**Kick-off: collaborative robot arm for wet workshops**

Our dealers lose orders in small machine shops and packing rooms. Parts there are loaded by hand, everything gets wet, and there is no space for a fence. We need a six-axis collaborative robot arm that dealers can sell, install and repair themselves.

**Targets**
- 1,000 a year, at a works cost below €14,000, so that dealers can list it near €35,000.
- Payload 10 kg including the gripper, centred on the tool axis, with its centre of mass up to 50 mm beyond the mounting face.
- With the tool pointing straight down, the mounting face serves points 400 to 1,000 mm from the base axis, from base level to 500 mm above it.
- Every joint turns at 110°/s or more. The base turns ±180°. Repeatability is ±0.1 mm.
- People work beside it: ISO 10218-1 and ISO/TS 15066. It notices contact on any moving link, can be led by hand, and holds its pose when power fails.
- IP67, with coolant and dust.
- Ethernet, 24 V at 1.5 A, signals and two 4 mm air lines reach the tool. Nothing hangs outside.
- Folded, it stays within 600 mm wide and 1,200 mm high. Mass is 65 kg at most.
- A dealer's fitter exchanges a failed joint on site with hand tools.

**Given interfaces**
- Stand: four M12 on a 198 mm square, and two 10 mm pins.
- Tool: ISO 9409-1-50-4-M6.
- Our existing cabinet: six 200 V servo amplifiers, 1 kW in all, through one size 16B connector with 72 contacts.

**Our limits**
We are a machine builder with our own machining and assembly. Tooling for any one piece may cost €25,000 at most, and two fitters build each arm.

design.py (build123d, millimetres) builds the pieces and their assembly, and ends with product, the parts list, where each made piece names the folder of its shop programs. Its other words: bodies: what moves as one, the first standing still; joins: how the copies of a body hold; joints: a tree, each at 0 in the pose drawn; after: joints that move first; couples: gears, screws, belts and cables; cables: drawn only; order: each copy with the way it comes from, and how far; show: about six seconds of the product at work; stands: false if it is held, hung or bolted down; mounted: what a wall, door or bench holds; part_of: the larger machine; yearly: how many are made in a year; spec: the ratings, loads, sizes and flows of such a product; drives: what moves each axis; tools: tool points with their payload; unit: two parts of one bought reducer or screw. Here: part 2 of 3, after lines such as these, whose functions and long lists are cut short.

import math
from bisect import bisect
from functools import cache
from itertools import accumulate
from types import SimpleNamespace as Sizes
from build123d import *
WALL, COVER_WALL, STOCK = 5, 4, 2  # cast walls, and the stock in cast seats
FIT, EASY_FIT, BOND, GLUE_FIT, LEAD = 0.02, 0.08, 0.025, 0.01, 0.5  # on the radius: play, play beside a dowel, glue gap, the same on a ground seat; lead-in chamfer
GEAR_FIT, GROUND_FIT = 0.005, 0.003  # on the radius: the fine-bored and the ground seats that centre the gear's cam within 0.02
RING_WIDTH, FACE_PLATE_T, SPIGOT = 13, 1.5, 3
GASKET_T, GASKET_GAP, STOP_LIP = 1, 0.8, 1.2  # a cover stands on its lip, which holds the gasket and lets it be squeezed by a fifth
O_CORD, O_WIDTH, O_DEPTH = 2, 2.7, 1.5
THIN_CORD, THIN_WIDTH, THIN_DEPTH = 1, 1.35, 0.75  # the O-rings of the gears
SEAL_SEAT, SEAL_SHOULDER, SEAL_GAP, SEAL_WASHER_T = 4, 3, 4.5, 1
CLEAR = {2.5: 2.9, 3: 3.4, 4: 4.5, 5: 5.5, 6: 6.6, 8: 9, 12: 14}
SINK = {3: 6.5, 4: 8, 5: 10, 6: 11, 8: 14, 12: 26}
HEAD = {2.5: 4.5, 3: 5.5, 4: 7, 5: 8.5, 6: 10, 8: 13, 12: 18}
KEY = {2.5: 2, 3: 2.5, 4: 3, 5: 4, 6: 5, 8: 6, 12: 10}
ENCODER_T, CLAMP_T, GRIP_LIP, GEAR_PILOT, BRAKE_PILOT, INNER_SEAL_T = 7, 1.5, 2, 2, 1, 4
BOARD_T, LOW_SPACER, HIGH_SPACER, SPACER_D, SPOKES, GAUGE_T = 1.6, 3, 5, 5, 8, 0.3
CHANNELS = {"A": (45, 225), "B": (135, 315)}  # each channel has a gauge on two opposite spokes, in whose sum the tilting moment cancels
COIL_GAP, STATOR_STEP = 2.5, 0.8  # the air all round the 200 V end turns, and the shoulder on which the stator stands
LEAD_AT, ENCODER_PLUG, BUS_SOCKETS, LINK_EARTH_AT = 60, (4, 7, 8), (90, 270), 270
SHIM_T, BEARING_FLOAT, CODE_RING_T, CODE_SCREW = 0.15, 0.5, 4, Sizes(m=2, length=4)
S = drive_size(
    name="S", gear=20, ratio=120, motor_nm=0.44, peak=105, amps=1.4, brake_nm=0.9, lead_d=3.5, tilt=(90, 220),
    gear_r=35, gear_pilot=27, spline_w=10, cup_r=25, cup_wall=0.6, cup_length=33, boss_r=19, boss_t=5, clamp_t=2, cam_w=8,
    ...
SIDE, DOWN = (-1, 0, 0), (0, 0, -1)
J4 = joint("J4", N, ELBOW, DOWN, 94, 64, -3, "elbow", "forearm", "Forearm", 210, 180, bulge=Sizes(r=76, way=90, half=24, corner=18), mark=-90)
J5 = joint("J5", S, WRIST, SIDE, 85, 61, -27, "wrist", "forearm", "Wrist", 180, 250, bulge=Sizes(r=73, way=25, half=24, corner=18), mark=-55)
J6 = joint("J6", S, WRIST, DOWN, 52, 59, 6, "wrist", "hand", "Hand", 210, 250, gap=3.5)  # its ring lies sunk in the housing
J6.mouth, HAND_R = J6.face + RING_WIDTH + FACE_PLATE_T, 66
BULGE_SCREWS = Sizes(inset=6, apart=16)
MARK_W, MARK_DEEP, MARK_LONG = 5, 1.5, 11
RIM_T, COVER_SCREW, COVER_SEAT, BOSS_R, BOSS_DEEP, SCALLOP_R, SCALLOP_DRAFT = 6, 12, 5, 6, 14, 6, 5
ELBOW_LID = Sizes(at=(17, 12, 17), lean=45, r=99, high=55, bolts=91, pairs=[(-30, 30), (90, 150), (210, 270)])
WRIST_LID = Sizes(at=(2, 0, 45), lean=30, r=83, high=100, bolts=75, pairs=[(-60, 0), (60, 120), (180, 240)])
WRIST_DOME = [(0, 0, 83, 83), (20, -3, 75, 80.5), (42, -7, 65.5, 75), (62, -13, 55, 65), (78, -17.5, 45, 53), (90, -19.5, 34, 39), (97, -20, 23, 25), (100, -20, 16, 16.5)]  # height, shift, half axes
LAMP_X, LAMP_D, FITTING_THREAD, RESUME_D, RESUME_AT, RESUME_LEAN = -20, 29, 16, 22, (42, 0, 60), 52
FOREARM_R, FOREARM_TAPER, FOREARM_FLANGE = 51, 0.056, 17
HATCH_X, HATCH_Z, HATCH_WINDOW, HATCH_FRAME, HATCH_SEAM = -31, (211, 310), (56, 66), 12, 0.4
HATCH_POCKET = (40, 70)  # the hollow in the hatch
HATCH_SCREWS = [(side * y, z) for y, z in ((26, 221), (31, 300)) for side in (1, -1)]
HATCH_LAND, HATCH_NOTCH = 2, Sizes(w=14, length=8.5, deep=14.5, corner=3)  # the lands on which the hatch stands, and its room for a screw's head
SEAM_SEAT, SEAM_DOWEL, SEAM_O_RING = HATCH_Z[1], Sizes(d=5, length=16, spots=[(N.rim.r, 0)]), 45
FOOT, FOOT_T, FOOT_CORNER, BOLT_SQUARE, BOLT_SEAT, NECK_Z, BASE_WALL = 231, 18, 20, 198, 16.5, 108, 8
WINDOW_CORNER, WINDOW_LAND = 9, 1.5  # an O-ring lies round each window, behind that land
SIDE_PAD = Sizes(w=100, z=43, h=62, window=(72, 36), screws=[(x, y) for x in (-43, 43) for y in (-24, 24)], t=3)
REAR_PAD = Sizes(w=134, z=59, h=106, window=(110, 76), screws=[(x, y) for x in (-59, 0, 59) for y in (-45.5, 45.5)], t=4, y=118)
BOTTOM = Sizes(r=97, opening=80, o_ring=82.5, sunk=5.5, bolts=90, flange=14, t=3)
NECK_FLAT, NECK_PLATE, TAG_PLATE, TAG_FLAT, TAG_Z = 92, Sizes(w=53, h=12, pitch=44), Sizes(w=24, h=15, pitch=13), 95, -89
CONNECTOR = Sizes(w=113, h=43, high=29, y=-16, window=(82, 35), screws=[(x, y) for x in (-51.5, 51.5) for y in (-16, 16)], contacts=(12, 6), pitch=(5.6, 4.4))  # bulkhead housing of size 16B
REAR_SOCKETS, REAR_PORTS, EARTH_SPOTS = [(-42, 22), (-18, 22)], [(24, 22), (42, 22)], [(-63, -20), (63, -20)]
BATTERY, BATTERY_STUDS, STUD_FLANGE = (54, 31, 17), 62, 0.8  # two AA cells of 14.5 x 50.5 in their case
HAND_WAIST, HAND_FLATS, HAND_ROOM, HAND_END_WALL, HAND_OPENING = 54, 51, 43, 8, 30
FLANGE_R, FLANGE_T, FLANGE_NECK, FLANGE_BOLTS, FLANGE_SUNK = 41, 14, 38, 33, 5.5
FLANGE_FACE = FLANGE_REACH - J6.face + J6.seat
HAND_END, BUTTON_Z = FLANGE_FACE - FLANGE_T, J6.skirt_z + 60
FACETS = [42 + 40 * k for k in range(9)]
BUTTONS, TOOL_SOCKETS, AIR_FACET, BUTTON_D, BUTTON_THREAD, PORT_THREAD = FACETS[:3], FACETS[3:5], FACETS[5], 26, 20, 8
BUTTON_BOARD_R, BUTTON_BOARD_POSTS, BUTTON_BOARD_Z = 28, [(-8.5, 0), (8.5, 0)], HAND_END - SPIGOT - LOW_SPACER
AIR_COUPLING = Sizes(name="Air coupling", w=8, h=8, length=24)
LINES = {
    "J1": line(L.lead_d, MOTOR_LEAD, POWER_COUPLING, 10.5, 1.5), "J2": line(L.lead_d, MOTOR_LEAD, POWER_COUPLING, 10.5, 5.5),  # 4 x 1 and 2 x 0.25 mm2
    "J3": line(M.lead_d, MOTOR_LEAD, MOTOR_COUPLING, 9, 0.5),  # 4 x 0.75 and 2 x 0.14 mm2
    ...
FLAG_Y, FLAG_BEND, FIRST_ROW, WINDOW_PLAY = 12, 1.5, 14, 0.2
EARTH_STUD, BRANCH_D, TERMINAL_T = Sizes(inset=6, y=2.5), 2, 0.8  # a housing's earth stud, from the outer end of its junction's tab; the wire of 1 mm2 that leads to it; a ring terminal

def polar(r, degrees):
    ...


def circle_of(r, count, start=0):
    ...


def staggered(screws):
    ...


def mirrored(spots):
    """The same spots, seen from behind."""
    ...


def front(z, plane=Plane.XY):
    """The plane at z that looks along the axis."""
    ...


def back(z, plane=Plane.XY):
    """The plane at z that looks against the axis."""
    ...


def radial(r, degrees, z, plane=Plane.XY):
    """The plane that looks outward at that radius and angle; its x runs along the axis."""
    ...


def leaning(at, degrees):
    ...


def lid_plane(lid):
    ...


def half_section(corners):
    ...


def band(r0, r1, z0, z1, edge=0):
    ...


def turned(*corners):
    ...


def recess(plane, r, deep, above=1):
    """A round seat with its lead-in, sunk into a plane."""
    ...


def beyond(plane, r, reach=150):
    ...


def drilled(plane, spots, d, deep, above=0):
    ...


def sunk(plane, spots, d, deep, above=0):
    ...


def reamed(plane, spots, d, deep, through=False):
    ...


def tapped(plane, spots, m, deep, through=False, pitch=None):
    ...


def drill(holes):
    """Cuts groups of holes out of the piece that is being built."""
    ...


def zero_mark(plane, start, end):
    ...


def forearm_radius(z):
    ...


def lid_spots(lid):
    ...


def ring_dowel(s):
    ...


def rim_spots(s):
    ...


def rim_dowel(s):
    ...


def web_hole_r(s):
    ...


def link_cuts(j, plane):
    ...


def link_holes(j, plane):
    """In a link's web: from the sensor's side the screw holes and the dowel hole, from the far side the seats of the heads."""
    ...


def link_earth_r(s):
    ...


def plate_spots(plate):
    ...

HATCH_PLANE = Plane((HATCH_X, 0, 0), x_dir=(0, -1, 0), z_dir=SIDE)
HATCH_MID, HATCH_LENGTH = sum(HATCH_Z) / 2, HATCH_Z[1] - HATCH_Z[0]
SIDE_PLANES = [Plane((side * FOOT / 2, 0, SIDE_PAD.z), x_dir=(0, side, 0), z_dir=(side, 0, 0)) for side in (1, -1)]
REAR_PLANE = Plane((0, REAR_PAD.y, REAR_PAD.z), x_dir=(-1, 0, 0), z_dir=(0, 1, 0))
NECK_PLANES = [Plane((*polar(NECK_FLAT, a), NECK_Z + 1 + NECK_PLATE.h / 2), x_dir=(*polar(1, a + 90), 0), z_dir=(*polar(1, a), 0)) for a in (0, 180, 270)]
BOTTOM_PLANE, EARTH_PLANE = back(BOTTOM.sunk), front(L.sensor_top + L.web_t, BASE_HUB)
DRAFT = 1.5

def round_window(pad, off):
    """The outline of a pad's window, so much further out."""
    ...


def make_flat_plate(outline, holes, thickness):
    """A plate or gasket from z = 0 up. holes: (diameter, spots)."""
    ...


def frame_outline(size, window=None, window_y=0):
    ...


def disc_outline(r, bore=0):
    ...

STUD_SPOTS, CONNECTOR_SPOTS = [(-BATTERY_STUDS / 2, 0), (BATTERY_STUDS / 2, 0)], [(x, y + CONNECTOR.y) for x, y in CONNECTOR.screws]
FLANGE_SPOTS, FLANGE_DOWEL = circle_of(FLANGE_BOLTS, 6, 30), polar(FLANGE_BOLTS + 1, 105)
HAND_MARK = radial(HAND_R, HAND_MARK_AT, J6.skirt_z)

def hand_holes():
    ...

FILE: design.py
def hand_outside():
    z = J6.skirt_z
    with BuildPart() as part:
        with BuildSketch(Plane.XZ):
            with BuildLine():
                Polyline((HAND_WAIST - 9, HAND_END), (0, HAND_END), (0, z), (HAND_R, z), (HAND_R - 0.2, z + 5))
                Spline((HAND_R - 0.2, z + 5), (58.5, z + 19), (HAND_WAIST + 0.5, z + 40), tangents=[(-0.1, 1), (-0.03, 1)])
                Line((HAND_WAIST + 0.5, z + 40), (HAND_WAIST - 0.5, HAND_END - 10))
                TangentArc((HAND_WAIST - 0.5, HAND_END - 10), (HAND_WAIST - 9, HAND_END), tangent=(-0.03, 1))
            make_face()
        revolve()
        for a in FACETS:
            with BuildSketch(Plane.XZ.rotated((0, 0, a))):
                with BuildLine():
                    Polyline((HAND_R, z + 12), (HAND_R, HAND_END + 5), (HAND_FLATS - 0.7, HAND_END + 5), (HAND_FLATS + 0.4, z + 42))
                    TangentArc((HAND_FLATS + 0.4, z + 42), (HAND_R, z + 12), tangent=(0.023, -1))
                make_face()
            extrude(amount=30, both=True, mode=Mode.SUBTRACT)
    return part.part


def hand_room():
    z, web, floor = J6.skirt_z, S.sensor_top + S.web_t + 1.5, HAND_END - HAND_END_WALL
    mouth, hole, opening = S.lip_r - SEAL_SHOULDER, web_hole_r(S), HAND_OPENING - STOCK
    return turned((0, z - 10), (mouth, z - 10), (mouth, z + 8), (45, z + 24), (45, S.sensor_top - STOCK, 2), (hole, S.sensor_top - STOCK), (hole, web), (HAND_ROOM, web, 2),
                  (HAND_ROOM, floor, 2), (opening, floor), (opening, HAND_END + 10), (0, HAND_END + 10))


def make_button_housing():
    holes = hand_holes()
    with BuildPart() as part:
        add(hand_outside())
        add(hand_room(), mode=Mode.SUBTRACT)
        add(link_cuts(J6, Plane.XY)[1:] + [recess(front(HAND_END), HAND_OPENING, HAND_END_WALL + 1), zero_mark(HAND_MARK, -4, MARK_LONG)], mode=Mode.SUBTRACT)
        drill(link_holes(J6, Plane.XY) + holes.end + sum(holes.sides, []))
    return part.part


def flange_section():
    """The tool face is ISO 9409-1-50-4-M6: a centring bore of 31.5 H7, four M6 on a 50 circle and a dowel hole of 6 H7."""
    z, top, pilot = HAND_END, FLANGE_FACE, HAND_OPENING - EASY_FIT
    return [(0, z - SPIGOT), (pilot, z - SPIGOT, LEAD), (pilot, z), (FLANGE_NECK, z), (FLANGE_NECK, z + 1.2), (FLANGE_R, z + 1.2, 0.3), (FLANGE_R, top, LEAD), (15.75, top, LEAD), (15.75, top - 6), (0, top - 6)]


def flange_holes():
    face = front(FLANGE_FACE)
    return Sizes(
        face=[sunk(face, FLANGE_SPOTS, SINK[4], FLANGE_SUNK), drilled(face, FLANGE_SPOTS, CLEAR[4], FLANGE_T + SPIGOT), tapped(face, circle_of(25, 4, 45), 6, 10), reamed(face, [(25, 0)], 6, 8)],
        back=[tapped(back(HAND_END - SPIGOT), BUTTON_BOARD_POSTS, 3, 6.5), reamed(back(HAND_END), mirrored([FLANGE_DOWEL]), S.dowel, 5)],
        side=[tapped(radial(FLANGE_R, 62, FLANGE_FACE - 6), [(0, 0)], 4, 6)])  # for a clip on the tool's lead


def make_tool_flange():
    holes = flange_holes()
    with BuildPart() as part:
        revolve(half_section(flange_section()), Axis.Z)
        drill(holes.face + holes.back + holes.side)
    return part.part


def make_button_board():
    return make_flat_plate(disc_outline(BUTTON_BOARD_R), [(3.2, BUTTON_BOARD_POSTS)], BOARD_T)


# ================================================================ covers, caps and hatch; z = 0 is the seat
def scallop(lid, pair, grow):
    """The cut that bares the rim for a pair of screws."""
    a, b = pair
    flare, out = math.degrees(9 / lid.r), lid.r + 14
    with BuildPart() as cut:
        for z in (RIM_T - 3 * grow, lid.high + 5):
            with BuildSketch(front(z)):
                with BuildLine():
                    CenterArc((0, 0), lid.bolts, a, b - a)
                    Polyline(polar(lid.bolts, b), polar(out, b + flare), polar(1.3 * out, (a + b) / 2), polar(out, a - flare), polar(lid.bolts, a))
                make_face()
                offset(amount=SCALLOP_R + grow + (z - RIM_T) * math.tan(math.radians(SCALLOP_DRAFT)))
        loft(ruled=True)
        if not grow:
            fillet(cut.faces().sort_by(Axis.Z)[0].edges(), 1.5)
    return cut.part


def dome(lid, wall, foot):
    """A cover's outside, or with a wall its inside, down to z = foot."""
    with BuildPart() as part:
        r, high, knee = lid.r - 1.5 * wall, lid.high - wall, RIM_T - 1.5
        if lid is WRIST_LID:
            for z, x, long, wide in WRIST_DOME:
                inward = wall * (1.4 + z / 400)
                with BuildSketch(front(z - wall * 1.5 * (z / lid.high) ** 2 if z else foot)), Locations((x, 0)):
                    Ellipse(long - inward * (1 - (z / lid.high) ** 6 / 2), wide + 0.01 - inward * (1 - (z / lid.high) ** 6 / 2))
            loft()
        else:
            with BuildSketch(Plane.XZ.rotated((0, 0, (lid.pairs[0][1] + lid.pairs[1][0]) / 2))):
                with BuildLine():
                    Polyline((0, high), (0, foot), (r + (knee - foot) / 25 - 0.15, foot), (r - 0.15, knee))
                    RadiusArc((r - 0.15, knee), (0, high), -(r * r + (high - knee) ** 2) / (2 * (high - knee)))
                make_face()
            revolve()
        add([scallop(lid, pair, wall) for pair in lid.pairs], mode=Mode.SUBTRACT)
        if wall and lid is ELBOW_LID:  # a boss for the resume button
            add(turned((0, high - 4), (13, high - 4), (16, high + 1), (0, high + 1)), mode=Mode.SUBTRACT)
    return part.part


RESUME_PLANES = {"elbow": front(ELBOW_LID.high - 2), "wrist": leaning(RESUME_AT, RESUME_LEAN).offset(-1.5)}
LAMP_PLANE = Plane((LAMP_X, 0, WRIST_LID.high - 1))


def cover_holes(lid):
    holes = [sunk(front(COVER_SEAT), lid_spots(lid), SINK[4] + 1, 0, 2), drilled(back(GASKET_GAP), mirrored(lid_spots(lid)), CLEAR[4], RIM_T)]
    fitting = lambda plane, d: [sunk(plane, [(0, 0)], d + 1, 0, 4), tapped(plane, [(0, 0)], FITTING_THREAD, 8, True, 1)]
    if lid is ELBOW_LID:
        return holes + fitting(RESUME_PLANES["elbow"], RESUME_D)
    if lid is WRIST_LID:
        return holes + fitting(LAMP_PLANE, LAMP_D + 10) + fitting(RESUME_PLANES["wrist"], RESUME_D)
    return holes


def make_cover(lid):
    with BuildPart() as part:
        add(dome(lid, 0, 0))
        add([dome(lid, COVER_WALL, -3), beyond(back(GASKET_GAP), lid.r - STOP_LIP)], mode=Mode.SUBTRACT)
        drill(cover_holes(lid))
    return part.part


def make_cover_gasket(lid):
    with BuildSketch() as outline:
        Circle(lid.r - STOP_LIP - 0.4)
        Circle(lid.r - WALL - 0.5, mode=Mode.SUBTRACT)
        with Locations(lid_spots(lid)):
            Circle(BOSS_R - 0.4)
        fillet([corner for corner in outline.vertices() if abs(math.hypot(corner.X, corner.Y) - (lid.r - WALL - 0.5)) < 0.01 and
                min(math.dist((corner.X, corner.Y), spot) for spot in lid_spots(lid)) < BOSS_R], 2)
    return make_flat_plate(outline.sketch, [(CLEAR[4], lid_spots(lid))], GASKET_T)


def hatch_casting():
    """In the forearm's coordinates: a slice of its tube, with a flat strip and two screw pockets along each edge."""
    z0, z1 = HATCH_Z[0] + HATCH_SEAM, HATCH_Z[1] - HATCH_SEAM
    with BuildPart() as part:
        add(turned((0, z0), (forearm_radius(z0), z0), (FOREARM_R, HATCH_Z[1] - 10), (FOREARM_R, z1), (0, z1)))
        with BuildSketch(HATCH_PLANE), Locations((0, HATCH_MID)):
            Rectangle(120, z1 - z0)
        extrude(amount=25, taper=DRAFT, mode=Mode.INTERSECT)
        (y0, low), (y1, high) = HATCH_SCREWS[0], HATCH_SCREWS[2]
        for side in (1, -1):
            for lift, grow in ((COVER_SEAT + 1, 0), (25, 1.5)):
                with BuildSketch(HATCH_PLANE.offset(lift)):
                    with Locations([(side * (y + 10), z) for y, z in ((y0, low), (y1, high))]):
                        RectangleRounded(32 + 2 * grow, 13 + 2 * grow, 6)
                    Polygon(*[(side * y, z) for y, z in ((y0 - 1 - grow, low), (60, low), (60, high), (y1 - 1 - grow, high))][::side], align=None)
            loft(ruled=True, mode=Mode.SUBTRACT)
        with BuildPart(mode=Mode.SUBTRACT):
            add(turned((0, z0), (forearm_radius(z0) - COVER_WALL, z0), (forearm_radius(z0) + FOREARM_TAPER * (z1 - z0) - COVER_WALL - 0.5, z1), (0, z1)))
            with BuildSketch(HATCH_PLANE.offset(-3)), Locations((0, HATCH_MID)):
                RectangleRounded(*HATCH_POCKET, 8)
            extrude(amount=25, taper=3, mode=Mode.INTERSECT)
    return part.part


def hatch_notch():
    with BuildPart() as notch:
        with BuildSketch(HATCH_PLANE.offset(-STOCK)), Locations((0, SEAM_SEAT)):
            RectangleRounded(HATCH_NOTCH.w, 2 * HATCH_NOTCH.length, HATCH_NOTCH.corner)
        extrude(amount=HATCH_NOTCH.deep + STOCK, taper=DRAFT)
    return notch.part


def hatch_holes():
    return [sunk(HATCH_PLANE.offset(COVER_SEAT), HATCH_SCREWS, SINK[4] + 1, 0, 3), drilled(HATCH_PLANE.offset(COVER_SEAT), HATCH_SCREWS, CLEAR[4], COVER_SEAT)]


def hatch_recess():
    """From where to where the gasket lies between the lands."""
    return HATCH_Z[0] + HATCH_SEAM + HATCH_LAND, HATCH_Z[1] - HATCH_SEAM - HATCH_LAND


def make_hatch():
    z0, z1 = hatch_recess()
    with BuildPart() as part:
        add(hatch_casting())
        add(hatch_notch(), mode=Mode.SUBTRACT)
        with BuildSketch(HATCH_PLANE), Locations((0, HATCH_MID)):
            Rectangle(120, z1 - z0)
        extrude(amount=GASKET_GAP, mode=Mode.SUBTRACT)
        drill(hatch_holes())
    return part.part


def make_hatch_gasket():
    z0, z1 = (z + play for z, play in zip(hatch_recess(), (0.3, -0.3)))
    half = lambda z: round(math.sqrt(forearm_radius(z) ** 2 - HATCH_X**2) - 1.5, 1)
    with BuildSketch() as outline:
        Polygon((-half(z0), z0), (half(z0), z0), (half(z1), z1), (-half(z1), z1), align=None)
        fillet(outline.vertices(), 2)
        with Locations((0, HATCH_MID)):
            RectangleRounded(*HATCH_WINDOW, 8, mode=Mode.SUBTRACT)
    return make_flat_plate(outline.sketch, [(CLEAR[4], HATCH_SCREWS)], GASKET_T)


# ================================================================ the made pieces of a drive
def ring_outline(j, inset=0):
    r, b = j.r - inset, j.bulge
    with BuildSketch() as sketch:
        if b:
            turn = math.degrees(math.acos((j.r - b.corner) / (b.r - b.corner)))
            with BuildLine():
                CenterArc((0, 0), b.r - inset, b.way - b.half, 2 * b.half)
                CenterArc((0, 0), r, b.way + b.half + turn, 360 - 2 * (b.half + turn))
                for side in (1, -1):
                    lobe = b.way + side * b.half
                    corner = CenterArc(polar(b.r - b.corner, lobe), b.corner - inset, lobe, side * turn)
                    Line(corner @ 1, polar(r, lobe + side * turn))
            make_face()
        else:
            Circle(r)
    return sketch.sketch


def ring_section(j):
    """The blue ring is the rim of the gear case. Its bore centres the rigid gear ring, and is cut in one chucking with the seat of the output bearing"""
    s, z, rim = j.size, j.seat, (j.bulge.r + 1 if j.bulge else j.r)
    foot, top, pilot = z - SPIGOT - O_DEPTH, s.bearing_z + SPIGOT, s.register_r - EASY_FIT
    return [(s.gear_r + LEAD, foot, LEAD), (pilot, foot, LEAD), (pilot, z), *band(pilot, rim, z, j.plate_z, j.rim_edge)[1:3], (s.sleeve_r, j.plate_z), (s.sleeve_r, top, LEAD), (s.gear_r, top, LEAD),
            (s.gear_r, s.bearing_z), (s.gear_pilot, s.bearing_z), (s.gear_pilot, s.spline_w), (s.gear_r + LEAD, s.spline_w)]


def ring_mark(j):
    return radial(j.bulge.r if j.bulge and j.bulge.way == j.mark else j.r, j.mark, j.seat)


def plate_screw_spots(j):
    """Four inside the joint seal, and at J4 and J5 two more in the open, on the swelling."""
    in_the_open = [polar(j.bulge.r - BULGE_SCREWS.inset, j.bulge.way + side * BULGE_SCREWS.apart / 2) for side in (1, -1)] if j in (J4, J5) else []
    return circle_of(j.size.plate_bolts, 4, 45) + in_the_open


def ring_holes(j):
    s, face = j.size, front(j.plate_z)
    return Sizes(
        front=[sunk(face, staggered(s.ring), SINK[s.ring.m], s.ring.m + 0.5), drilled(face, staggered(s.ring), CLEAR[s.ring.m], RING_WIDTH),
               drilled(front(s.bearing_z), staggered(s.case), CLEAR[s.case.m], s.bearing_z - s.spline_w)],
        plate=[tapped(face, plate_screw_spots(j), 3, 6)], back=[reamed(back(j.seat), mirrored(ring_dowel(s)), s.dowel, 5)])


def make_ring(j):
    holes = ring_holes(j)
    with BuildPart() as part:
        revolve(half_section(ring_section(j)), Axis.Z)
        if j.bulge:
            extrude(ring_outline(j), 100, both=True, mode=Mode.INTERSECT)
        if j.mark is not None:
            add(zero_mark(ring_mark(j), -3, RING_WIDTH + 3), mode=Mode.SUBTRACT)
        drill(holes.front + holes.plate + holes.back)
    return part.part


def make_face_plate(j):
    """The bright plate on which the joint seal runs."""
    return make_flat_plate(ring_outline(j, 0.7), [(2 * j.size.sleeve_r + 1, [(0, 0)]), (CLEAR[3], plate_screw_spots(j))], FACE_PLATE_T)


def motor_housing_section(s):
    top, rear_r, pilot = -s.plate_rim, s.rear[1] / 2 + BOND, s.brake_seat + 7 - FIT
    body_r, lip_r, foot = s.stator_r + (3 if s.gear > 20 else 2.5), rear_r - 1.5, s.motor_z - BRAKE_PILOT
    return [(lip_r, foot), (pilot, foot, 0.3), (pilot, s.motor_z), (body_r, s.motor_z, LEAD), (body_r, top - s.motor_flange), (s.gear_r - 0.5, top - s.motor_flange, LEAD),
            (s.gear_r - 0.5, top, LEAD), (s.stator_r, top, LEAD), (s.stator_r, s.stack_z), (s.stator_r - STATOR_STEP, s.stack_z), (s.stator_r - STATOR_STEP, s.back_wall),
            (rear_r, s.back_wall, 0.3), (rear_r, s.back_wall - s.rear[2]), (lip_r, s.back_wall - s.rear[2])]


def brake_spots(s):
    return circle_of(s.brake_bolts, 3)


def motor_housing_holes(s):
    wall = s.back_wall - s.motor_z
    return Sizes(front=[tapped(front(-s.plate_rim), staggered(s.case), s.case.m, s.motor_flange, True)],
                 back=[tapped(back(s.motor_z), brake_spots(s), 3, wall, True), drilled(back(s.motor_z), [polar(s.lead_r, -LEAD_AT)], s.lead_hole, wall)])

def make_motor_housing(s):
    holes = motor_housing_holes(s)
    with BuildPart() as part:
        revolve(half_section(motor_housing_section(s)), Axis.Z)
        drill(holes.front + holes.back)
    return part.part


def seal_plate_section(s):
    seat_r, pilot, floor = s.seal[1] / 2, s.stator_r - FIT, -GEAR_PILOT - s.seal[2]
    return [(seat_r - 2, -s.plate_t), (pilot, -s.plate_t, LEAD), (pilot, -s.plate_rim), (s.gear_r - 0.5, -s.plate_rim), (s.gear_r - 0.5, 0, 0.3), (s.gear_pilot, 0),
            (s.gear_pilot, -GEAR_PILOT), (seat_r, -GEAR_PILOT, LEAD), (seat_r, floor), (seat_r - 2, floor)]


def seal_plate_holes(s):
    return [drilled(front(0), staggered(s.case), CLEAR[s.case.m], s.plate_rim)]


def make_seal_plate(s):
    with BuildPart() as part:
        revolve(half_section(seal_plate_section(s)), Axis.Z)
        drill(seal_plate_holes(s))
    return part.part


def rotor_shaft_section(s, stock=0):
    """From the back: seats of code ring, brake hub, bearing and rotor, the land of the seal, and the nose that carries the cam and holds the front bearing and the inner seal.
    stock: what is left for grinding on both bearing seats, the land and the nose"""
    bore, rear_r, front_r, land = s.tube_r + 0.75, s.rear[0] / 2 - GLUE_FIT + stock, s.front[1] / 2 - GEAR_FIT - stock, s.seal[0] / 2 + stock
    end, brake, nose, collar = s.brake_z - CODE_RING_T, s.motor_z + 1, s.nose_r - GROUND_FIT + stock, min(s.seal[0] / 2 - 1, s.gap_r - 0.5)
    return [(bore, end, 0.3), (s.encoder_seat - FIT, end, 0.3), (s.encoder_seat - FIT, s.brake_z), (s.brake_seat - FIT, s.brake_z, 0.3), (s.brake_seat - FIT, brake),
            (rear_r, brake, 0.3), (rear_r, s.back_wall), (s.rotor_seat - BOND, s.back_wall, 0.3), (s.rotor_seat - BOND, s.stack_top), (collar, s.stack_top, 0.3), (collar, -s.plate_t),
            (land, -s.plate_t, 0.3), (land, 1, LEAD), (nose, 1), (nose, s.nose_top, 0.3), (front_r, s.nose_top, 0.3), (front_r, s.front_z), (s.front[1] / 2 - 1, s.front_z),
            (s.front[1] / 2 - 1, s.front_z - 2.5), (bore, s.front_z - 2.5)]


def rotor_shaft_holes(s):
    return [tapped(front(1), circle_of(s.cam.r, s.cam.n), s.cam.m, s.cam.length - s.cam_w + 2.5)]


def brake_flats(s):
    return s.brake_seat - 1


def make_rotor_shaft(s):
    with BuildPart() as part:
        revolve(half_section(rotor_shaft_section(s)), Axis.Z)
        with BuildSketch(front(s.brake_z)), Locations([(side * (brake_flats(s) + 5), 0) for side in (1, -1)]):  # two flats drive the brake's hub
            Rectangle(10, 40)
        extrude(amount=s.brake_t, mode=Mode.SUBTRACT)
        drill(rotor_shaft_holes(s))
    return part.part


def output_shaft_section(s, stock=0):
    """The inner seal runs on its hardened end, and the front bearing floats there, so that only the rear bearing locates the rotor. End and pilot are ground together"""
    seat_r, pilot, end, top = s.front[0] / 2 - GROUND_FIT + stock, s.pilot_r - GEAR_FIT + stock, s.front_z - 1.5, s.sensor_z + 2.5
    socket, shoulder, under, over = s.tube_r + EASY_FIT, s.nose_top + BEARING_FLOAT, s.bearing_top + SHIM_T, s.sensor_z - SHIM_T
    return [(socket, end, 0.3), (seat_r, end, 0.3), (seat_r, shoulder), (pilot, shoulder, 0.3), (pilot, under), (s.hub_r, under, 0.3), (s.hub_r, over, 0.3),
            (s.pilot_r - FIT, over), (s.pilot_r - FIT, top, LEAD), (s.bore_r, top, 1), (s.bore_r, end + s.tube_seat), (socket, end + s.tube_seat)]


def output_shaft_holes(s):
    return [drilled(front(s.sensor_z - SHIM_T), staggered(s.cup), CLEAR[s.hub.m], s.flange_t - SHIM_T)]


def make_output_shaft(s):
    with BuildPart() as part:
        revolve(half_section(output_shaft_section(s)), Axis.Z)
        drill(output_shaft_holes(s))
    return part.part


def guide_tube_ends(s):
    return s.encoder_z + 3, output_shaft_section(s)[-1][1]


def make_guide_tube(s):  # keeps the cables off the rotor shaft
    with BuildPart() as part:
        revolve(half_section(band(s.bore_r, s.tube_r, *guide_tube_ends(s))), Axis.Z)
    return part.part


def make_clamp_ring(s):  # spreads the screws' force on the cup's boss
    return make_flat_plate(disc_outline(s.boss_r, s.pilot_r + 0.25), [(CLEAR[s.cup.m], circle_of(s.cup.r, s.cup.n))], s.clamp_t)


def sensor_section(s):  # a spoked wheel: the hub turns a little against the rim
    z, top = s.sensor_z, s.sensor_top
    return [(s.pilot_r, z, LEAD), (s.sensor_r - EASY_FIT, z, LEAD), (s.sensor_r - EASY_FIT, s.rim_top, LEAD), (s.rim_r + 0.5, s.rim_top), (s.rim_r - 0.5, top - LEAD), (s.bore_r + 1, top - LEAD, 1),
            (s.bore_r + 1, z + SPIGOT), (s.pilot_r, z + SPIGOT)]


def sensor_windows(s):
    """Middle radius and width of the windows, and the angle at which each one's arc begins and ends."""
    r, width = s.spoke_r, s.rim_r - s.hub_r
    margin = math.degrees(math.asin((width + s.spoke) / 2 / r))
    return r, width, [(360 * k / SPOKES + margin, 360 * (k + 1) / SPOKES - margin) for k in range(SPOKES)]


def post_spots(s):
    return circle_of(s.post_r, 2)


def sensor_holes(s):
    hub, rim = front(s.sensor_top - LEAD), front(s.rim_top)
    return [sunk(hub, staggered(s.cup), SINK[s.hub.m], s.hub.m + 0.2), drilled(hub, staggered(s.cup), CLEAR[s.hub.m], s.sensor_t), tapped(hub, post_spots(s), 3, 6),
            tapped(rim, rim_spots(s), s.rim.m, s.sensor_t, True), reamed(rim, rim_dowel(s), s.dowel, 6)]


def make_torque_sensor(s):
    r, width, arcs = sensor_windows(s)
    with BuildPart() as part:
        revolve(half_section(sensor_section(s)), Axis.Z)
        with BuildSketch(front(s.sensor_z)):
            for start, end in arcs:
                with BuildLine(mode=Mode.PRIVATE) as middle:
                    CenterArc((0, 0), r, start, end - start)
                SlotArc(middle.edge(), width)
        extrude(amount=s.sensor_t, mode=Mode.SUBTRACT)
        drill(sensor_holes(s))
    return part.part


def make_sensor_board(s):
    return make_flat_plate(disc_outline(s.board_r, s.bore_r + 2), [(3.2, post_spots(s))], BOARD_T)


def star_outline(r, arms):
    """A disc with round-ended arms: (reach, angle, width)."""
    with BuildSketch() as sketch:
        Circle(r)
        for reach, angle, width in arms:
            SlotCenterPoint(polar(reach / 2, angle), polar(reach, angle), width)
    return sketch.sketch


def make_link_clamp(s):  # grips the lines at the output; it stands on the sensor's hub, so that their twist is not measured
    outline = star_outline(s.bore_r + 5, [(s.post_r, a, 8) for a in (0, 180)])
    return make_flat_plate(outline, [(2 * s.bore_r + 4, [(0, 0)]), (CLEAR[3], post_spots(s))], CLAMP_T)


def make_motor_clamp(s):  # grips the lines behind the motor
    outline = star_outline(s.bore_r + 5, [(s.brake_bolts, a, 8) for a in (0, 120, 240)])
    return make_flat_plate(outline, [(2 * s.bore_r + 4, [(0, 0)]), (CLEAR[3], brake_spots(s))], CLAMP_T)


FLAG_PLANE = Plane((0, FLAG_Y, 0), x_dir=(1, 0, 0), z_dir=(0, -1, 0))  # the flag's outer face; it looks through the sheet
FLAG_FOOT = FLAG_Y - CLAMP_T - FLAG_BEND


def junction_foot(j):
    """A motor clamp with a tab that runs to the bend."""
    with BuildPart() as part:
        add(make_motor_clamp(j.size))
        with BuildSketch():
            with Locations((j.junction.x0, FLAG_FOOT)):
                Rectangle(j.junction.x1 - j.junction.x0, FLAG_FOOT + 4, align=(Align.MIN, Align.MAX))
            with Locations(brake_spots(j.size)):
                Circle(CLEAR[3] / 2, mode=Mode.SUBTRACT)
        extrude(amount=CLAMP_T)
    return part.part


def flag_outline(j):
    """From the end of the bend up, with a window for each coupling."""
    flag, foot = j.junction, CLAMP_T + FLAG_BEND
    with BuildSketch() as sketch:
        with Locations((flag.x0, foot)):
            Rectangle(flag.x1 - flag.x0, flag.top - foot, align=Align.MIN)
        fillet(sketch.vertices().group_by(Axis.Y)[-1], 3)
        for name, spot in flag.slots.items():
            with Locations(spot):
                Rectangle(LINES[name].coupling.w + WINDOW_PLAY, LINES[name].coupling.h + WINDOW_PLAY, mode=Mode.SUBTRACT)
    return sketch.sketch


def make_junction(j):
    with BuildPart() as part:
        add(junction_foot(j))
        with BuildSketch(Plane.XZ.offset(-FLAG_FOOT)), Locations((j.junction.x0, 0)):
            Rectangle(j.junction.x1 - j.junction.x0, CLAMP_T, align=Align.MIN)
        revolve(axis=Axis((0, FLAG_FOOT, CLAMP_T + FLAG_BEND), (1, 0, 0)), revolution_arc=90)
        extrude(FLAG_PLANE * flag_outline(j), CLAMP_T)
    return part.part


# ================================================================ the bought parts of a drive
def make_turned(corners, holes=()):
    with BuildPart() as part:
        revolve(half_section(corners), Axis.Z)
        drill(holes)
    return part.part


def make_circular_spline(s):
    """On each face a pilot, and at its root the groove of an O-ring."""
    teeth, pilot, groove, foot, top = s.cup_r + 0.8, s.gear_pilot - GEAR_FIT, s.gear_pilot + THIN_WIDTH, 0.2 - GEAR_PILOT, s.spline_w
    return make_turned([(teeth, foot), (pilot, foot, LEAD), (pilot, THIN_DEPTH), (groove, THIN_DEPTH), (groove, 0), (s.gear_r, 0, 0.3), (s.gear_r, top, LEAD),
                        (groove, top), (groove, top - THIN_DEPTH), (pilot, top - THIN_DEPTH), (pilot, top + SPIGOT, LEAD), (teeth, top + SPIGOT, 0.3)],
                       [drilled(front(top), staggered(s.case), CLEAR[s.case.m], top)])


def make_flexspline(s):
    inside, floor, top = s.cup_r - s.cup_wall, s.cup_length - s.boss_t, s.cup_length
    return make_turned([(inside, 0), (s.cup_r + 0.6, 0), (s.cup_r + 0.6, s.spline_w), (s.cup_r, s.spline_w + 1), (s.cup_r, floor + s.cup_wall, 1), (s.boss_r - GEAR_FIT, floor + s.cup_wall),
                        (s.boss_r - GEAR_FIT, top, LEAD), (s.pilot_r, top, LEAD), (s.pilot_r, floor), (inside, floor, 0.7)],
                       [drilled(front(top), circle_of(s.cup.r, s.cup.n), CLEAR[s.cup.m], s.boss_t)])


def make_wave_generator(s):
    """The oval cam with its flexible ball bearing, drawn round"""
    r, race, top = s.cup_r - s.cup_wall - 0.15, s.cup_r / 12, s.cam_w
    return make_turned([(s.nose_r, 1, LEAD), (r - 3 * race, 1), (r - 3 * race, 2), (r - race, 2), (r - race, 1), (r, 1, 0.3), (r, top, LEAD), (r - race, top), (r - race, top - 1),
                        (r - 3 * race, top - 1), (r - 3 * race, top), (s.nose_r, top)], [drilled(front(top), circle_of(s.cam.r, s.cam.n), CLEAR[s.cam.m], top)])


def make_roller_outer(s):
    z, top, mid, r = s.bearing_z, s.bearing_top, s.bearing_z + s.bearing_w / 2, s.race_r + 0.2
    groove = [(s.gear_pilot, z), (s.gear_pilot, z + THIN_DEPTH), (s.gear_pilot + THIN_WIDTH, z + THIN_DEPTH), (s.gear_pilot + THIN_WIDTH, z)]
    return make_turned([(r, z), *groove, (s.gear_r - GEAR_FIT, z, LEAD), (s.gear_r - GEAR_FIT, top, LEAD), (r, top), (r, mid + 3), (r + 3, mid), (r, mid - 3)],
                       [sunk(front(top), staggered(s.case), HEAD[s.case.m] + 0.6, s.case.sunk), drilled(front(top), staggered(s.case), CLEAR[s.case.m], s.bearing_w)])


def roller_spots(s):
    return circle_of(s.cup.r, 2 * s.cup.n)


def make_roller_inner(s):
    z, top, mid, r, floor = s.bearing_z, s.bearing_top, s.bearing_z + s.bearing_w / 2, s.race_r, s.cup_length + SHIM_T
    rebate = [(s.pilot_r + THIN_DEPTH, top), (s.pilot_r + THIN_DEPTH, top - THIN_WIDTH), (s.pilot_r, top - THIN_WIDTH)]
    return make_turned([(s.pilot_r, floor, LEAD), (s.boss_r, floor), (s.boss_r, z, 0.3), (r, z), (r, mid - 3), (r + 3, mid), (r, mid + 3), (r, top), *rebate],
                       [tapped(front(top), roller_spots(s), s.cup.m, top - s.cup_length, True)])


def make_friction_shim(s):
    """Raises the friction of the small bolt circle from 0.15 to 0.5, so that it carries twice the peak torque."""
    return make_flat_plate(disc_outline(min(s.boss_r, s.hub_r) - 0.5, s.pilot_r + 0.5), [(CLEAR[s.cup.m], roller_spots(s))], SHIM_T)


def make_rim_shim(s):
    """Keeps the link from slipping on the sensor's rim under the peak torque and the brake"""
    return make_flat_plate(disc_outline(s.sensor_r - 0.2, s.rim_r + 0.5), [(CLEAR[s.rim.m], rim_spots(s)), (s.dowel + 0.2, rim_dowel(s))], SHIM_T)


def make_ball_ring(bearing, outer):
    """Balls and seals are drawn with the outer ring"""
    bore, outside, width, _ = bearing
    land, seal = bore / 2 + (outside - bore) / 7, outside / 2 - (outside - bore) / 5.5
    if outer:
        return make_turned([(land + 0.2, 0.2), (seal, 0.2), (seal, 0), (outside / 2, 0, 0.3), (outside / 2, width, 0.3), (seal, width), (seal, width - 0.2), (land + 0.2, width - 0.2)])
    return make_turned([(bore / 2, 0, 0.3), (land, 0), (land, width), (bore / 2, width, 0.3)])


def make_stator(s):
    r, coil_in, coil_out, z0, z1 = s.stator_r - BOND, s.gap_r + 2, s.stator_r - STATOR_STEP - COIL_GAP, s.stack_z, s.stack_top
    return make_turned([(s.gap_r, z0), (coil_in, z0), (coil_in, z0 - s.end_turns, 1), (coil_out, z0 - s.end_turns, 1), (coil_out, z0), (r, z0, 0.3), (r, z1), (coil_out, z1),
                        (coil_out, z1 + s.end_turns, 1), (coil_in, z1 + s.end_turns, 1), (coil_in, z1), (s.gap_r, z1)])


def make_rotor(s):
    return make_turned(band(s.rotor_seat, s.gap_r - 0.5, s.stack_z, s.stack_top, 0.4))


def make_shaft_seal(bore, outside, width):
    """Its open side, at z = 0, looks at the grease."""
    r0, r1, t = bore / 2, outside / 2, (outside - bore) / 10
    return make_turned([(r0 + t, -width), (r1 + 0.15, -width, 0.4), (r1 + 0.15, 0), (r1 - t, 0), (r1 - t, -2.5), (r0 + 1.5 * t, -2.5), (r0 + 1.5 * t, -0.3), (r0 + 0.5 * t, -0.3), (r0 - 0.3, -1.2)])


def make_lead_sleeve(s):
    """Lines the hole through which the stator's lead leaves; z = 0 is the inside of the wall."""
    r, foot = s.lead_hole / 2 + 0.1, s.motor_z - s.back_wall
    return make_turned([(s.lead_d / 2, foot), (r, foot, 0.3), (r, 0), (r + 0.6, 0), (r + 0.6, 1), (s.lead_d / 2, 1)])


def make_joint_seal(s):
    """The dark ring in the joint's gap; z = 0 is the face plate. Its thin, greased lip points outward, so that water presses it on, and bends at its root:
    it bears with about 0.015 N a mm, and drags with 0.2 N m at the most."""
    r, top = s.lip_r + 0.2, SEAL_GAP + SEAL_SEAT
    return make_turned([(r + 1.6, -0.5), (r + 2.1, 0), (r - 1.9, 3.8), (r, 3.8), (r, top, LEAD), (r - 3.5, top), (r - 3.5, 3.6)])


def make_brake_body(s):
    """Magnet, springs, armature and counter plate, round the room of the friction disc."""
    z0, z1, bore, pilot, disc = s.brake_z, s.motor_z, s.brake_seat + 3, s.brake_seat + 7, s.brake_bolts - 6
    with BuildPart() as part:
        revolve(half_section([(bore, z0), (s.brake_r, z0, 0.3), (s.brake_r, z1, 0.3), (pilot, z1, 0.3), (pilot, z1 - BRAKE_PILOT - 0.2), (bore, z1 - BRAKE_PILOT - 0.2), (bore, z1 - 2.8),
                              (disc + 0.5, z1 - 2.8), (disc + 0.5, z1 - 5.2), (bore, z1 - 5.2)]), Axis.Z)
        drill([drilled(front(z1), brake_spots(s), CLEAR[3], s.brake_t)])
        if s.lead_r - s.lead_hole / 2 < s.brake_r:  # a notch for the motor's lead
            with BuildSketch(front(z0)):
                SlotCenterPoint(polar(s.lead_r + 5, LEAD_AT), polar(s.lead_r, LEAD_AT), s.lead_hole)
            extrude(amount=s.brake_t, mode=Mode.SUBTRACT)
    return part.part


def make_brake_disc(s):
    z0, z1, hub, disc = s.brake_z, s.motor_z, s.brake_seat + 2, s.brake_bolts - 6
    with BuildPart() as part:
        revolve(half_section([(0, z0), (hub, z0), (hub, z1 - 5), (disc, z1 - 5), (disc, z1 - 3), (hub, z1 - 3), (hub, z1), (0, z1)]), Axis.Z)
        with BuildSketch(front(z0)):
            Circle(s.brake_seat)
            Rectangle(2 * (brake_flats(s) + FIT), 100, mode=Mode.INTERSECT)
        extrude(amount=s.brake_t, mode=Mode.SUBTRACT)
    return part.part


def code_screw_plane(s):
    """Where the head of the code ring's set screw lies."""
    return radial(s.encoder_seat - FIT + CODE_SCREW.length, 90, s.brake_z - CODE_RING_T / 2 - 0.25)


def make_code_ring(s):
    z0, z1, hub, rim = s.brake_z - CODE_RING_T, s.brake_z, s.brake_seat + 2, s.encoder_r - 2.5
    return make_turned([(s.encoder_seat, z0), (rim, z0), (rim, z1 - 0.5), (hub, z1 - 0.5), (hub, z1), (s.encoder_seat, z1, 0.3)],
                       [drilled(code_screw_plane(s), [(0, 0)], CODE_SCREW.m, CODE_SCREW.length + 1, rim)])


def make_encoder_head(s):
    """A cup over the code ring, with three lugs and the plug of its lead."""
    with BuildPart() as part:
        extrude(front(s.encoder_z) * star_outline(s.encoder_r, [(s.brake_bolts, a, 7) for a in (0, 120, 240)]), ENCODER_T)
        with BuildSketch(front(s.encoder_z)), Locations(Pos(*polar(s.plug_r, LEAD_AT)) * Rot(0, 0, LEAD_AT)):
            Rectangle(*ENCODER_PLUG[:2])
        extrude(amount=-ENCODER_PLUG[2])
        drill([sunk(front(s.brake_z), [(0, 0)], 2 * s.encoder_r - 3, ENCODER_T - 2.5), drilled(front(s.brake_z), [(0, 0)], 2 * s.tube_r + 5, ENCODER_T), drilled(front(s.brake_z), brake_spots(s), CLEAR[3], ENCODER_T)])
    return part.part


def make_cable_grip(s):
    """Split, and snapped into its plate. It has a hole for each line, and is drawn with one bore"""
    r = s.bore_r + 2.2
    return make_turned([(s.bore_r, -1.5), (r - 0.4, -1.5), (r + 0.4, -0.2), (r, 0), (r, CLAMP_T), (r + 1.5, CLAMP_T), (r + 1.5, CLAMP_T + GRIP_LIP, 0.5), (s.bore_r, CLAMP_T + GRIP_LIP, 1)])


def make_coupling(c):
    """A keyed panel socket and its latched plug, drawn as one; simplified. z = 0 is the flag, in whose window two ears snap."""
    side, ear = c.w / 2, 0.6
    with BuildPart() as part:
        Box(c.w, c.h, c.length)
        Box(c.w + 2, c.h - 2, 1.5, align=(Align.CENTER, Align.CENTER, Align.MIN))
        with BuildSketch(Plane.XZ):
            Polygon((-side - ear, -CLAMP_T), (-side, -CLAMP_T - 3), (side, -CLAMP_T - 3), (side + ear, -CLAMP_T), align=None)
        extrude(amount=1.5, both=True)
        if c is AIR_COUPLING:
            drill([drilled(front(c.length / 2), [(0, 0)], 2.5, c.length)])
        else:
            with Locations((0, c.h / 2, c.length / 4)):
                Box(3, 3, c.length / 3)
    return part.part


def make_strain_gauge():
    with BuildPart() as part:
        Box(5, 2.6, GAUGE_T, align=(Align.CENTER, Align.CENTER, Align.MIN))
    return part.part


# ================================================================ standard parts and fittings
@cache
def make_screw(m, length, button=False):
    """ISO 4762, or with a button head ISO 7380."""
    r, top = (0.95 * m, 0.55 * m) if button else (HEAD[m] / 2, m)
    head = [(r, 0), (r, 0.15 * top), (0.87 * r, 0.5 * top), (0.42 * r + 0.2, top)] if button else [(r, 0), (r, top, m / 10)]
    with BuildPart() as part:
        revolve(half_section([(0, -length), (m / 2, -length, min(0.12 * m, 0.6)), (m / 2, 0), *head, (0, top)]), Axis.Z)
        with BuildSketch(front(top)):
            RegularPolygon((KEY[m] - 0.5 * button) / 2, 6, major_radius=False)
        extrude(amount=-0.55 * top, mode=Mode.SUBTRACT)
    return part.part


def make_floor_bolt():
    return make_screw(12, BOLT_SEAT + 2.5)  # drawn only as far as the floor


def make_nut(m, flats, high):
    with BuildPart() as part:
        with BuildSketch():
            RegularPolygon(flats / 2, 6, major_radius=False)
            Circle(m / 2, mode=Mode.SUBTRACT)
        extrude(amount=high)
    return part.part


def make_dowel(d, length):
    return make_turned([(0, 0), (d / 2, 0, d / 10), (d / 2, length, d / 10), (0, length)])


def make_washer(bore, outside, thickness):
    return make_turned(band(bore / 2, outside / 2, 0, thickness))


def make_o_ring(bore, cord):
    with BuildPart() as part:
        Torus((bore + cord) / 2, cord / 2)
    return part.part


def make_weld_stud():
    return make_turned([(0, 0), (2.25, 0), (2.25, STUD_FLANGE), (1.5, STUD_FLANGE), (1.5, 8, 0.3), (0, 8)])


def make_set_screw(m, length):
    with BuildPart() as part:
        revolve(half_section([(0, -length), (m / 2, -length, 0.12 * m), (m / 2, 0), (0, 0)]), Axis.Z)
        with BuildSketch():
            RegularPolygon(0.225 * m, 6, major_radius=False)
        extrude(amount=-0.39 * length, mode=Mode.SUBTRACT)
    return part.part


def window_ring(pad):
    """The middle line of the O-ring round a window."""
    return round_window(pad, WINDOW_LAND + O_WIDTH / 2).wire()


def make_window_o_ring(pad):
    with BuildPart() as part:
        path = window_ring(pad)
        with BuildSketch(Plane(path @ 0, z_dir=path % 0)):
            Circle(O_CORD / 2)
        sweep(path=path)
    return part.part


def make_push_button(d, thread):
    """A sealed switch that screws into the wall; z = 0 is its seat."""
    return make_turned([(0, -13), (thread / 2 - 2, -13), (thread / 2 - 2, -8), (thread / 2, -8, LEAD), (thread / 2, 0), (d / 2, 0), (d / 2, 2.3, 0.8), (0.36 * d, 2.3), (0.36 * d, 1), (0.33 * d, 1), (0.33 * d, 2, 0.4), (0, 2)])


def make_lamp():
    r = FITTING_THREAD / 2
    return make_turned([(0, -14), (r - 2, -14), (r - 2, -8), (r, -8, LEAD), (r, 0), (LAMP_D / 2, 0), (LAMP_D / 2, 4), (LAMP_D / 2 - 1, 9), (LAMP_D / 2 - 3, 12.5), (LAMP_D / 2 - 7, 14.3), (0, 15)])


def make_round_socket():
    """An M12 socket under its cap."""
    r = FITTING_THREAD / 2
    with BuildPart() as part:
        revolve(half_section([(0, -11), (r - 2, -11), (r - 2, -7), (r, -7, LEAD), (r, 0), (6.5, 0), (6.5, 4), (7.5, 4), (7.5, 12, 1), (0, 12)]), Axis.Z)
        with BuildSketch():
            RegularPolygon(9, 6, major_radius=False)
        extrude(amount=3)
    return part.part


def make_air_port():
    """An M5 port outside, a push-in end for 4 mm tube inside."""
    r = PORT_THREAD / 2
    with BuildPart() as part:
        revolve(half_section([(0, -12), (r - 0.8, -12), (r - 0.8, -7), (r, -7, 0.4), (r, 0), (0, 0)]), Axis.Z)
        with BuildSketch():
            RegularPolygon(4.5, 6, major_radius=False, rotation=30)
        extrude(amount=3)
        drill([sunk(front(3), [(0, 0)], 5, 4.5), drilled(front(3), [(0, 0)], 2.5, 15)])
    return part.part


def make_main_connector():
    """The bulkhead housing of the controller's cable, with its insert."""
    c, (w, h) = CONNECTOR, CONNECTOR.window
    with BuildPart() as part:
        with BuildSketch():
            RectangleRounded(c.w, c.h, 4)
        extrude(amount=4)
        with BuildSketch():
            RectangleRounded(w + 10, c.h - 2, 5)
        extrude(amount=c.high)
        with BuildSketch(front(c.high)):
            RectangleRounded(w + 2, h, 3)
        extrude(amount=-12, mode=Mode.SUBTRACT)
        with BuildSketch():
            RectangleRounded(w - 2, h - 2, 5)
        extrude(amount=-8 - GASKET_GAP)
        with Locations([radial(w / 2 + 4, a, c.high - 12) for a in (0, 180)]):  # the pins of the locking lever
            Cylinder(3, 5, align=(Align.CENTER, Align.CENTER, Align.MIN))
        with BuildSketch(front(c.high - 12)), GridLocations(*c.pitch, *c.contacts):
            Circle(1.2)
        extrude(amount=-6, mode=Mode.SUBTRACT)
        drill([drilled(front(4), c.screws, CLEAR[4], 4)])
    return part.part


def make_bulkhead_gasket():
    return make_flat_plate(frame_outline((CONNECTOR.w, CONNECTOR.h), CONNECTOR.window), [(CLEAR[4], CONNECTOR.screws)], GASKET_T)


def make_battery_pack():
    with BuildPart() as part:
        with BuildSketch():
            RectangleRounded(BATTERY_STUDS + 8, 12, 3)
        extrude(amount=3)
        with BuildSketch():
            RectangleRounded(*BATTERY[:2], 3)
        extrude(amount=BATTERY[2])
        drill([sunk(back(0), STUD_SPOTS, 5, STUD_FLANGE + 0.2), drilled(back(0), STUD_SPOTS, CLEAR[3], 3)])
    return part.part


def make_ring_terminal(outside, bore):
    return make_flat_plate(star_outline(outside / 2, [(6.5, -90, 3.4)]), [(bore, [(0, 0)])], TERMINAL_T)


def make_spacer(length):
    return make_washer(3.2, SPACER_D, length)


# ================================================================ where each copy stands, and how it gets there
PLACES, BODIES, JOINS, UNITS = {}, {"base": []}, [], {}


def copies(name, body, plane, spots=((0, 0),)):
    """Notes copies of a piece on a plane, and gives the step that puts them on from the side that the plane looks to."""
    places = PLACES.setdefault(name, [])
    names = [f"{name}-{len(places) + k + 1}" for k in range(len(spots))]
    places += [plane.location * Pos(*spot) for spot in spots]
    BODIES.setdefault(body, []).extend(names)
    return {"put": names, "from": [round(c, 6) for c in plane.z_dir], "travel": 160}


def from_behind(step):
    return {**step, "from": [-c for c in step["from"]]}


def together(*steps):
    """The parts of one bought unit."""
    return {**steps[0], "put": [name for step in steps for name in step["put"]]}


def group(name, way, *steps):
    """Builds a group aside, and puts it on from that way."""
    return [{"group": name, "steps": list(steps)}, {"put": ["@" + name], "from": [round(c, 6) for c in way], "travel": 240}]


def join(how, step, host):
    JOINS.extend([name, host["put"][0], how] for name in step["put"])
    return step


def screws(m, length, body, plane, spots, button=False):
    return copies(f"{'Button screw' if button else 'Screw'} M{m}x{length}", body, plane, spots)


def dowel(d, body, plane, spots, host, length=10, sunk=6):  # m6 in H7, drawn at its nominal size
    return join("press", copies(f"Dowel {d}x{length}", body, plane.offset(-sunk), spots), host)


def sealed_screws(m, length, body, plane, spots):
    """Screws whose holes lead to the inside."""
    return [copies(f"Seal washer M{m}", body, plane, spots), screws(m, length, body, plane.offset(SEAL_WASHER_T), spots)]


def earth_steps(body, plane):
    return [copies("Ring terminal", body, plane), screws(4, 8, body, plane.offset(TERMINAL_T), [(0, 0)])]


def in_frame(frame, plane=Plane.XY):
    return Plane(frame * plane.location)


def spot_plane(plane, r, degrees, z, turn):
    """The plane at a spot of another, with its x turned to that angle."""
    return in_frame(plane.location * Pos(*polar(r, degrees), z) * Rot(0, 0, turn))


def motor_plane(j):
    return spot_plane(in_frame(j.frame), 0, 0, 0, j.motor_turn)


def junction_plane(j):
    return back(j.size.encoder_z, in_frame(j.frame))


def coupling_plane(j, name):
    """On the flag's outer face, looking toward the tool's side of the coupling."""
    return back(0, in_frame(junction_plane(j).location * FLAG_PLANE.location * Pos(*j.junction.slots[name]) * Rot(0, 0, 180)))


def link_earth(j):
    return spot_plane(in_frame(j.frame), link_earth_r(j.size), LINK_EARTH_AT, j.size.sensor_top + j.size.web_t, LINK_EARTH_AT - 90)


def housing_earth(j):
    """On the flange of the junction's earth stud."""
    return in_frame(junction_plane(j).location * Pos(j.junction.x1 - EARTH_STUD.inset, EARTH_STUD.y, CLAMP_T + STUD_FLANGE))


def earth_stud_steps(j, junction):
    """The stators are bonded in and earth nothing. So each housing has a stud on its junction, which is screwed to it metal on metal."""
    seat = housing_earth(j)
    return [join("weld", copies("Weld stud", j.housing, seat.offset(-STUD_FLANGE)), junction), copies("Ring terminal M3", j.housing, seat), copies("Nut M3", j.housing, seat.offset(TERMINAL_T))]


def motor_steps(j):
    s, p, turned_p, rotor = j.size, in_frame(j.frame), motor_plane(j), f"{j.name} rotor"
    part = lambda name, body=j.housing, plane=p: copies(f"{name} {s.name}", body, plane)
    ring = lambda size, z, side, body: copies(f"Bearing {size[3]} {side}", body, p.offset(z - size[2]))
    case, shaft, plate = part("Motor housing", plane=turned_p), part("Rotor shaft", rotor), part("Seal plate")
    clamp = copies(f"{j.housing.title()} junction", j.housing, junction_plane(j)) if j.way == DOWN else part("Motor clamp", plane=junction_plane(j))
    stator, magnets, cam = part("Stator"), part("Rotor", rotor), part("Wave generator", rotor)
    UNITS[j.name] = Sizes(motor=stator["put"] + magnets["put"], gear=list(cam["put"]), clamp=clamp)
    return [
        case, together(join("glue", ring(s.rear, s.back_wall, "outer", j.housing), case), join("glue", ring(s.rear, s.back_wall, "inner", rotor), shaft)),
        join("press", part("Lead sleeve", plane=spot_plane(turned_p, s.lead_r, LEAD_AT, s.back_wall, 0)), case), join("glue", stator, case),
        *group(f"{j.name} rotor group", p.z_dir, shaft, from_behind(join("glue", magnets, shaft)),
               together(join("press", ring(s.front, s.front_top, "outer", rotor), shaft), ring(s.front, s.front_top, "inner", j.link)),
               join("press", part("Inner seal", rotor, p.offset(s.nose_top)), shaft)),
        *group(f"{j.name} seal plate", p.z_dir, plate, join("press", part("Shaft seal", plane=p.offset(-GEAR_PILOT)), plate)),
        cam, screws(s.cam.m, s.cam.length, rotor, p.offset(s.cam_w), circle_of(s.cam.r, s.cam.n)),
        from_behind(together(part("Brake", plane=turned_p), part("Brake disc", rotor))), from_behind(part("Code ring", rotor)),
        copies(f"Set screw M{CODE_SCREW.m}x{CODE_SCREW.length}", rotor, in_frame(j.frame, code_screw_plane(s))), from_behind(part("Encoder", plane=turned_p)),
        *group(f"{j.name} motor clamp", -p.z_dir, clamp, *(earth_stud_steps(j, clamp) if j.way == DOWN else []), join("press", part("Cable grip", plane=junction_plane(j)), clamp)),
        screws(3, s.brake_screw, j.housing, junction_plane(j).offset(CLAMP_T), brake_spots(s))]


def drive_steps(j, housing):
    """Builds a drive on its output bearing, and sets it into its housing."""
    s, p = j.size, in_frame(j.frame)
    cup_floor = back(s.cup_length - s.boss_t, p)
    part = lambda name, body=j.link, plane=p: copies(f"{name} {s.name}", body, plane)
    cup, shaft, sensor, clamp = part("Flexspline"), part("Output shaft"), part("Torque sensor"), part("Link clamp", plane=p.offset(s.link_clamp_z))
    ring = copies(j.ring, j.housing, p)
    shim, gear_seal = lambda z: part("Friction shim", plane=p.offset(z)), lambda z: part("Gear O-ring", j.housing, p.offset(z))
    gauges = [join("glue", copies("Strain gauge", j.link, spot_plane(p, s.spoke_r, a, s.sensor_top - LEAD, a)), sensor) for pair in CHANNELS.values() for a in pair]
    cartridge = group(
        f"{j.name} drive", p.z_dir, together(part("Roller bearing outer", j.housing), part("Roller bearing inner")), from_behind(shim(s.cup_length)), from_behind(cup), part("Clamp ring", plane=cup_floor),
        screws(s.cup.m, s.cup.length, j.link, cup_floor.offset(s.clamp_t), circle_of(s.cup.r, s.cup.n)),
        from_behind(gear_seal(s.bearing_z + THIN_DEPTH / 2)), from_behind(ring),
        *group(f"{j.name} gear ring", -p.z_dir, part("Circular spline", j.housing), gear_seal(s.spline_w - THIN_DEPTH / 2), from_behind(gear_seal(THIN_DEPTH / 2))),
        *group(f"{j.name} motor", -p.z_dir, *motor_steps(j)),
        screws(s.case.m, s.case.length, j.housing, p.offset(s.bearing_top - s.case.sunk), staggered(s.case)),
        part("Shaft O-ring", plane=p.offset(s.bearing_top - THIN_WIDTH / 2)), shim(s.bearing_top),
        *group(f"{j.name} output shaft", p.z_dir, shaft, from_behind(join("glue", part("Guide tube"), shaft))), shim(s.sensor_z - SHIM_T),
        *group(f"{j.name} sensor", p.z_dir, sensor, together(*gauges), dowel(s.dowel, j.link, p.offset(s.rim_top), rim_dowel(s), sensor)),
        screws(s.hub.m, s.hub.length, j.link, p.offset(s.sensor_top - LEAD - s.hub.m - 0.2), staggered(s.cup)),
        copies("Low spacer", j.link, p.offset(s.board_z - LOW_SPACER), post_spots(s)), part("Sensor board", plane=p.offset(s.board_z)),
        copies("High spacer", j.link, p.offset(s.board_z + BOARD_T), post_spots(s)),
        *group(f"{j.name} link clamp", p.z_dir, clamp, join("press", part("Cable grip", plane=p.offset(s.link_clamp_z)), clamp)),
        screws(3, 16, j.link, p.offset(s.link_clamp_z + CLAMP_T), post_spots(s)), from_behind(part("O-ring", j.housing, p.offset(j.seat - O_DEPTH / 2))))
    UNITS[j.name].gear += cup["put"]
    return [dowel(s.dowel, j.housing, p.offset(j.seat), ring_dowel(s), housing), *cartridge,
            screws(s.ring.m, s.ring.length, j.housing, p.offset(j.plate_z - s.ring.m - 0.5), staggered(s.ring)),
            join("glue", copies(f"{j.piece} face plate", j.housing, p.offset(j.plate_z)), ring),
            screws(3, 6, j.housing, p.offset(j.plate_z + FACE_PLATE_T), plate_screw_spots(j), True)]


def coupling_steps(shell):
    """Each comes in through the cover's opening, and snaps into the flag."""
    j, way_out = shell.down, lid_plane(shell.lid).z_dir * 160
    return [{"put": join("snap", copies(c.name, j.housing, coupling_plane(j, name)), UNITS[j.name].clamp)["put"], "path": [[0, c.length / 2 + 2, 0], [round(v, 1) for v in way_out]]}
            for name in j.junction.slots for c in [LINES[name].coupling]]


def housing_steps(name, frame, shell):
    housing = copies(name, shell.side.housing, in_frame(frame))
    return [housing, *drive_steps(shell.down, housing), *drive_steps(shell.side, housing), *coupling_steps(shell)]


def joint_seal(j, link):
    return from_behind(join("press", copies(f"Joint seal {j.size.name}", j.link, in_frame(j.frame).offset(j.plate_z + FACE_PLATE_T)), link))


def rim_shim(j):
    """It is laid into the link's recess."""
    return from_behind(copies(f"Rim shim {j.size.name}", j.link, in_frame(j.frame).offset(j.size.rim_top)))


def rim_screws(j):
    s = j.size
    return screws(s.rim.m, s.rim.length, j.link, in_frame(j.frame).offset(s.sensor_top + s.web_t), rim_spots(s))


def gasket(name, body, seat):
    return copies(name, body, seat.offset((GASKET_GAP - GASKET_T) / 2))


def lined(name, body, plane, seat):
    """A cover with its gasket, whose self-adhesive back sticks in the recess."""
    cover = copies(name, body, plane)
    return [cover, from_behind(join("glue", gasket(f"{name} gasket", body, seat), cover))]


def cover_steps(name, body, frame, lid, *fittings):
    seat = in_frame(frame, lid_plane(lid))
    fitted = [copies(fitting, body, in_frame(seat.location, plane)) for fitting, plane in fittings]
    return [*group(name.lower(), seat.z_dir, *lined(name, body, seat, seat), *fitted), screws(4, COVER_SCREW, body, seat.offset(COVER_SEAT), lid_spots(lid))]


def index_plate_steps(name, body, plane, plate):
    return [copies(name, body, plane), screws(3, 6, body, plane.offset(1), plate_spots(plate), True)]

def side_plate_steps(k, seat):
    plate, inside = copies("Side plate", "base", seat), back(0, seat)
    return [copies("Side O-ring", "base", seat.offset(-O_DEPTH / 2)),
            *group(f"battery plate {k}", seat.z_dir, plate, join("weld", copies("Weld stud", "base", inside, STUD_SPOTS), plate),
                   copies("Battery pack", "base", inside), copies("Nut M3", "base", inside.offset(3), STUD_SPOTS)),
            screws(4, 10, "base", seat.offset(SIDE_PAD.t), SIDE_PAD.screws, True)]


REAR_FACE = REAR_PLANE.offset(REAR_PAD.t)
CONNECTOR_FACE = in_frame(REAR_FACE.location * Pos(0, CONNECTOR.y))
BASE_EARTHS = [in_frame(EARTH_PLANE.location * Pos(*spot)) for spot in EARTH_SPOTS]


def base_closing_steps():
    return [
        *[step for plane in BASE_EARTHS for step in earth_steps("base", plane)], copies("Rear O-ring", "base", REAR_PLANE.offset(-O_DEPTH / 2)),
        *group("connector plate", REAR_PLANE.z_dir, copies("Connector plate", "base", REAR_PLANE), gasket("Bulkhead gasket", "base", CONNECTOR_FACE),
               copies("Main connector", "base", CONNECTOR_FACE.offset(GASKET_GAP)), *sealed_screws(4, 10, "base", CONNECTOR_FACE.offset(GASKET_GAP + 4), CONNECTOR.screws),
               copies("M12 socket", "base", REAR_FACE, REAR_SOCKETS), copies("Air port", "base", REAR_FACE, REAR_PORTS)),
        screws(4, 10, "base", REAR_FACE, REAR_PAD.screws, True), *[step for k, seat in enumerate(SIDE_PLANES, 1) for step in side_plate_steps(k, seat)],
        copies("Bottom O-ring", "base", BOTTOM_PLANE.offset(-O_DEPTH / 2)), copies("Bottom plate", "base", BOTTOM_PLANE),
        screws(4, 10, "base", BOTTOM_PLANE.offset(BOTTOM.t), circle_of(BOTTOM.bolts, 6), True),
        *[step for plane in NECK_PLANES for step in index_plate_steps("Neck plate", "base", plane, NECK_PLATE)]]
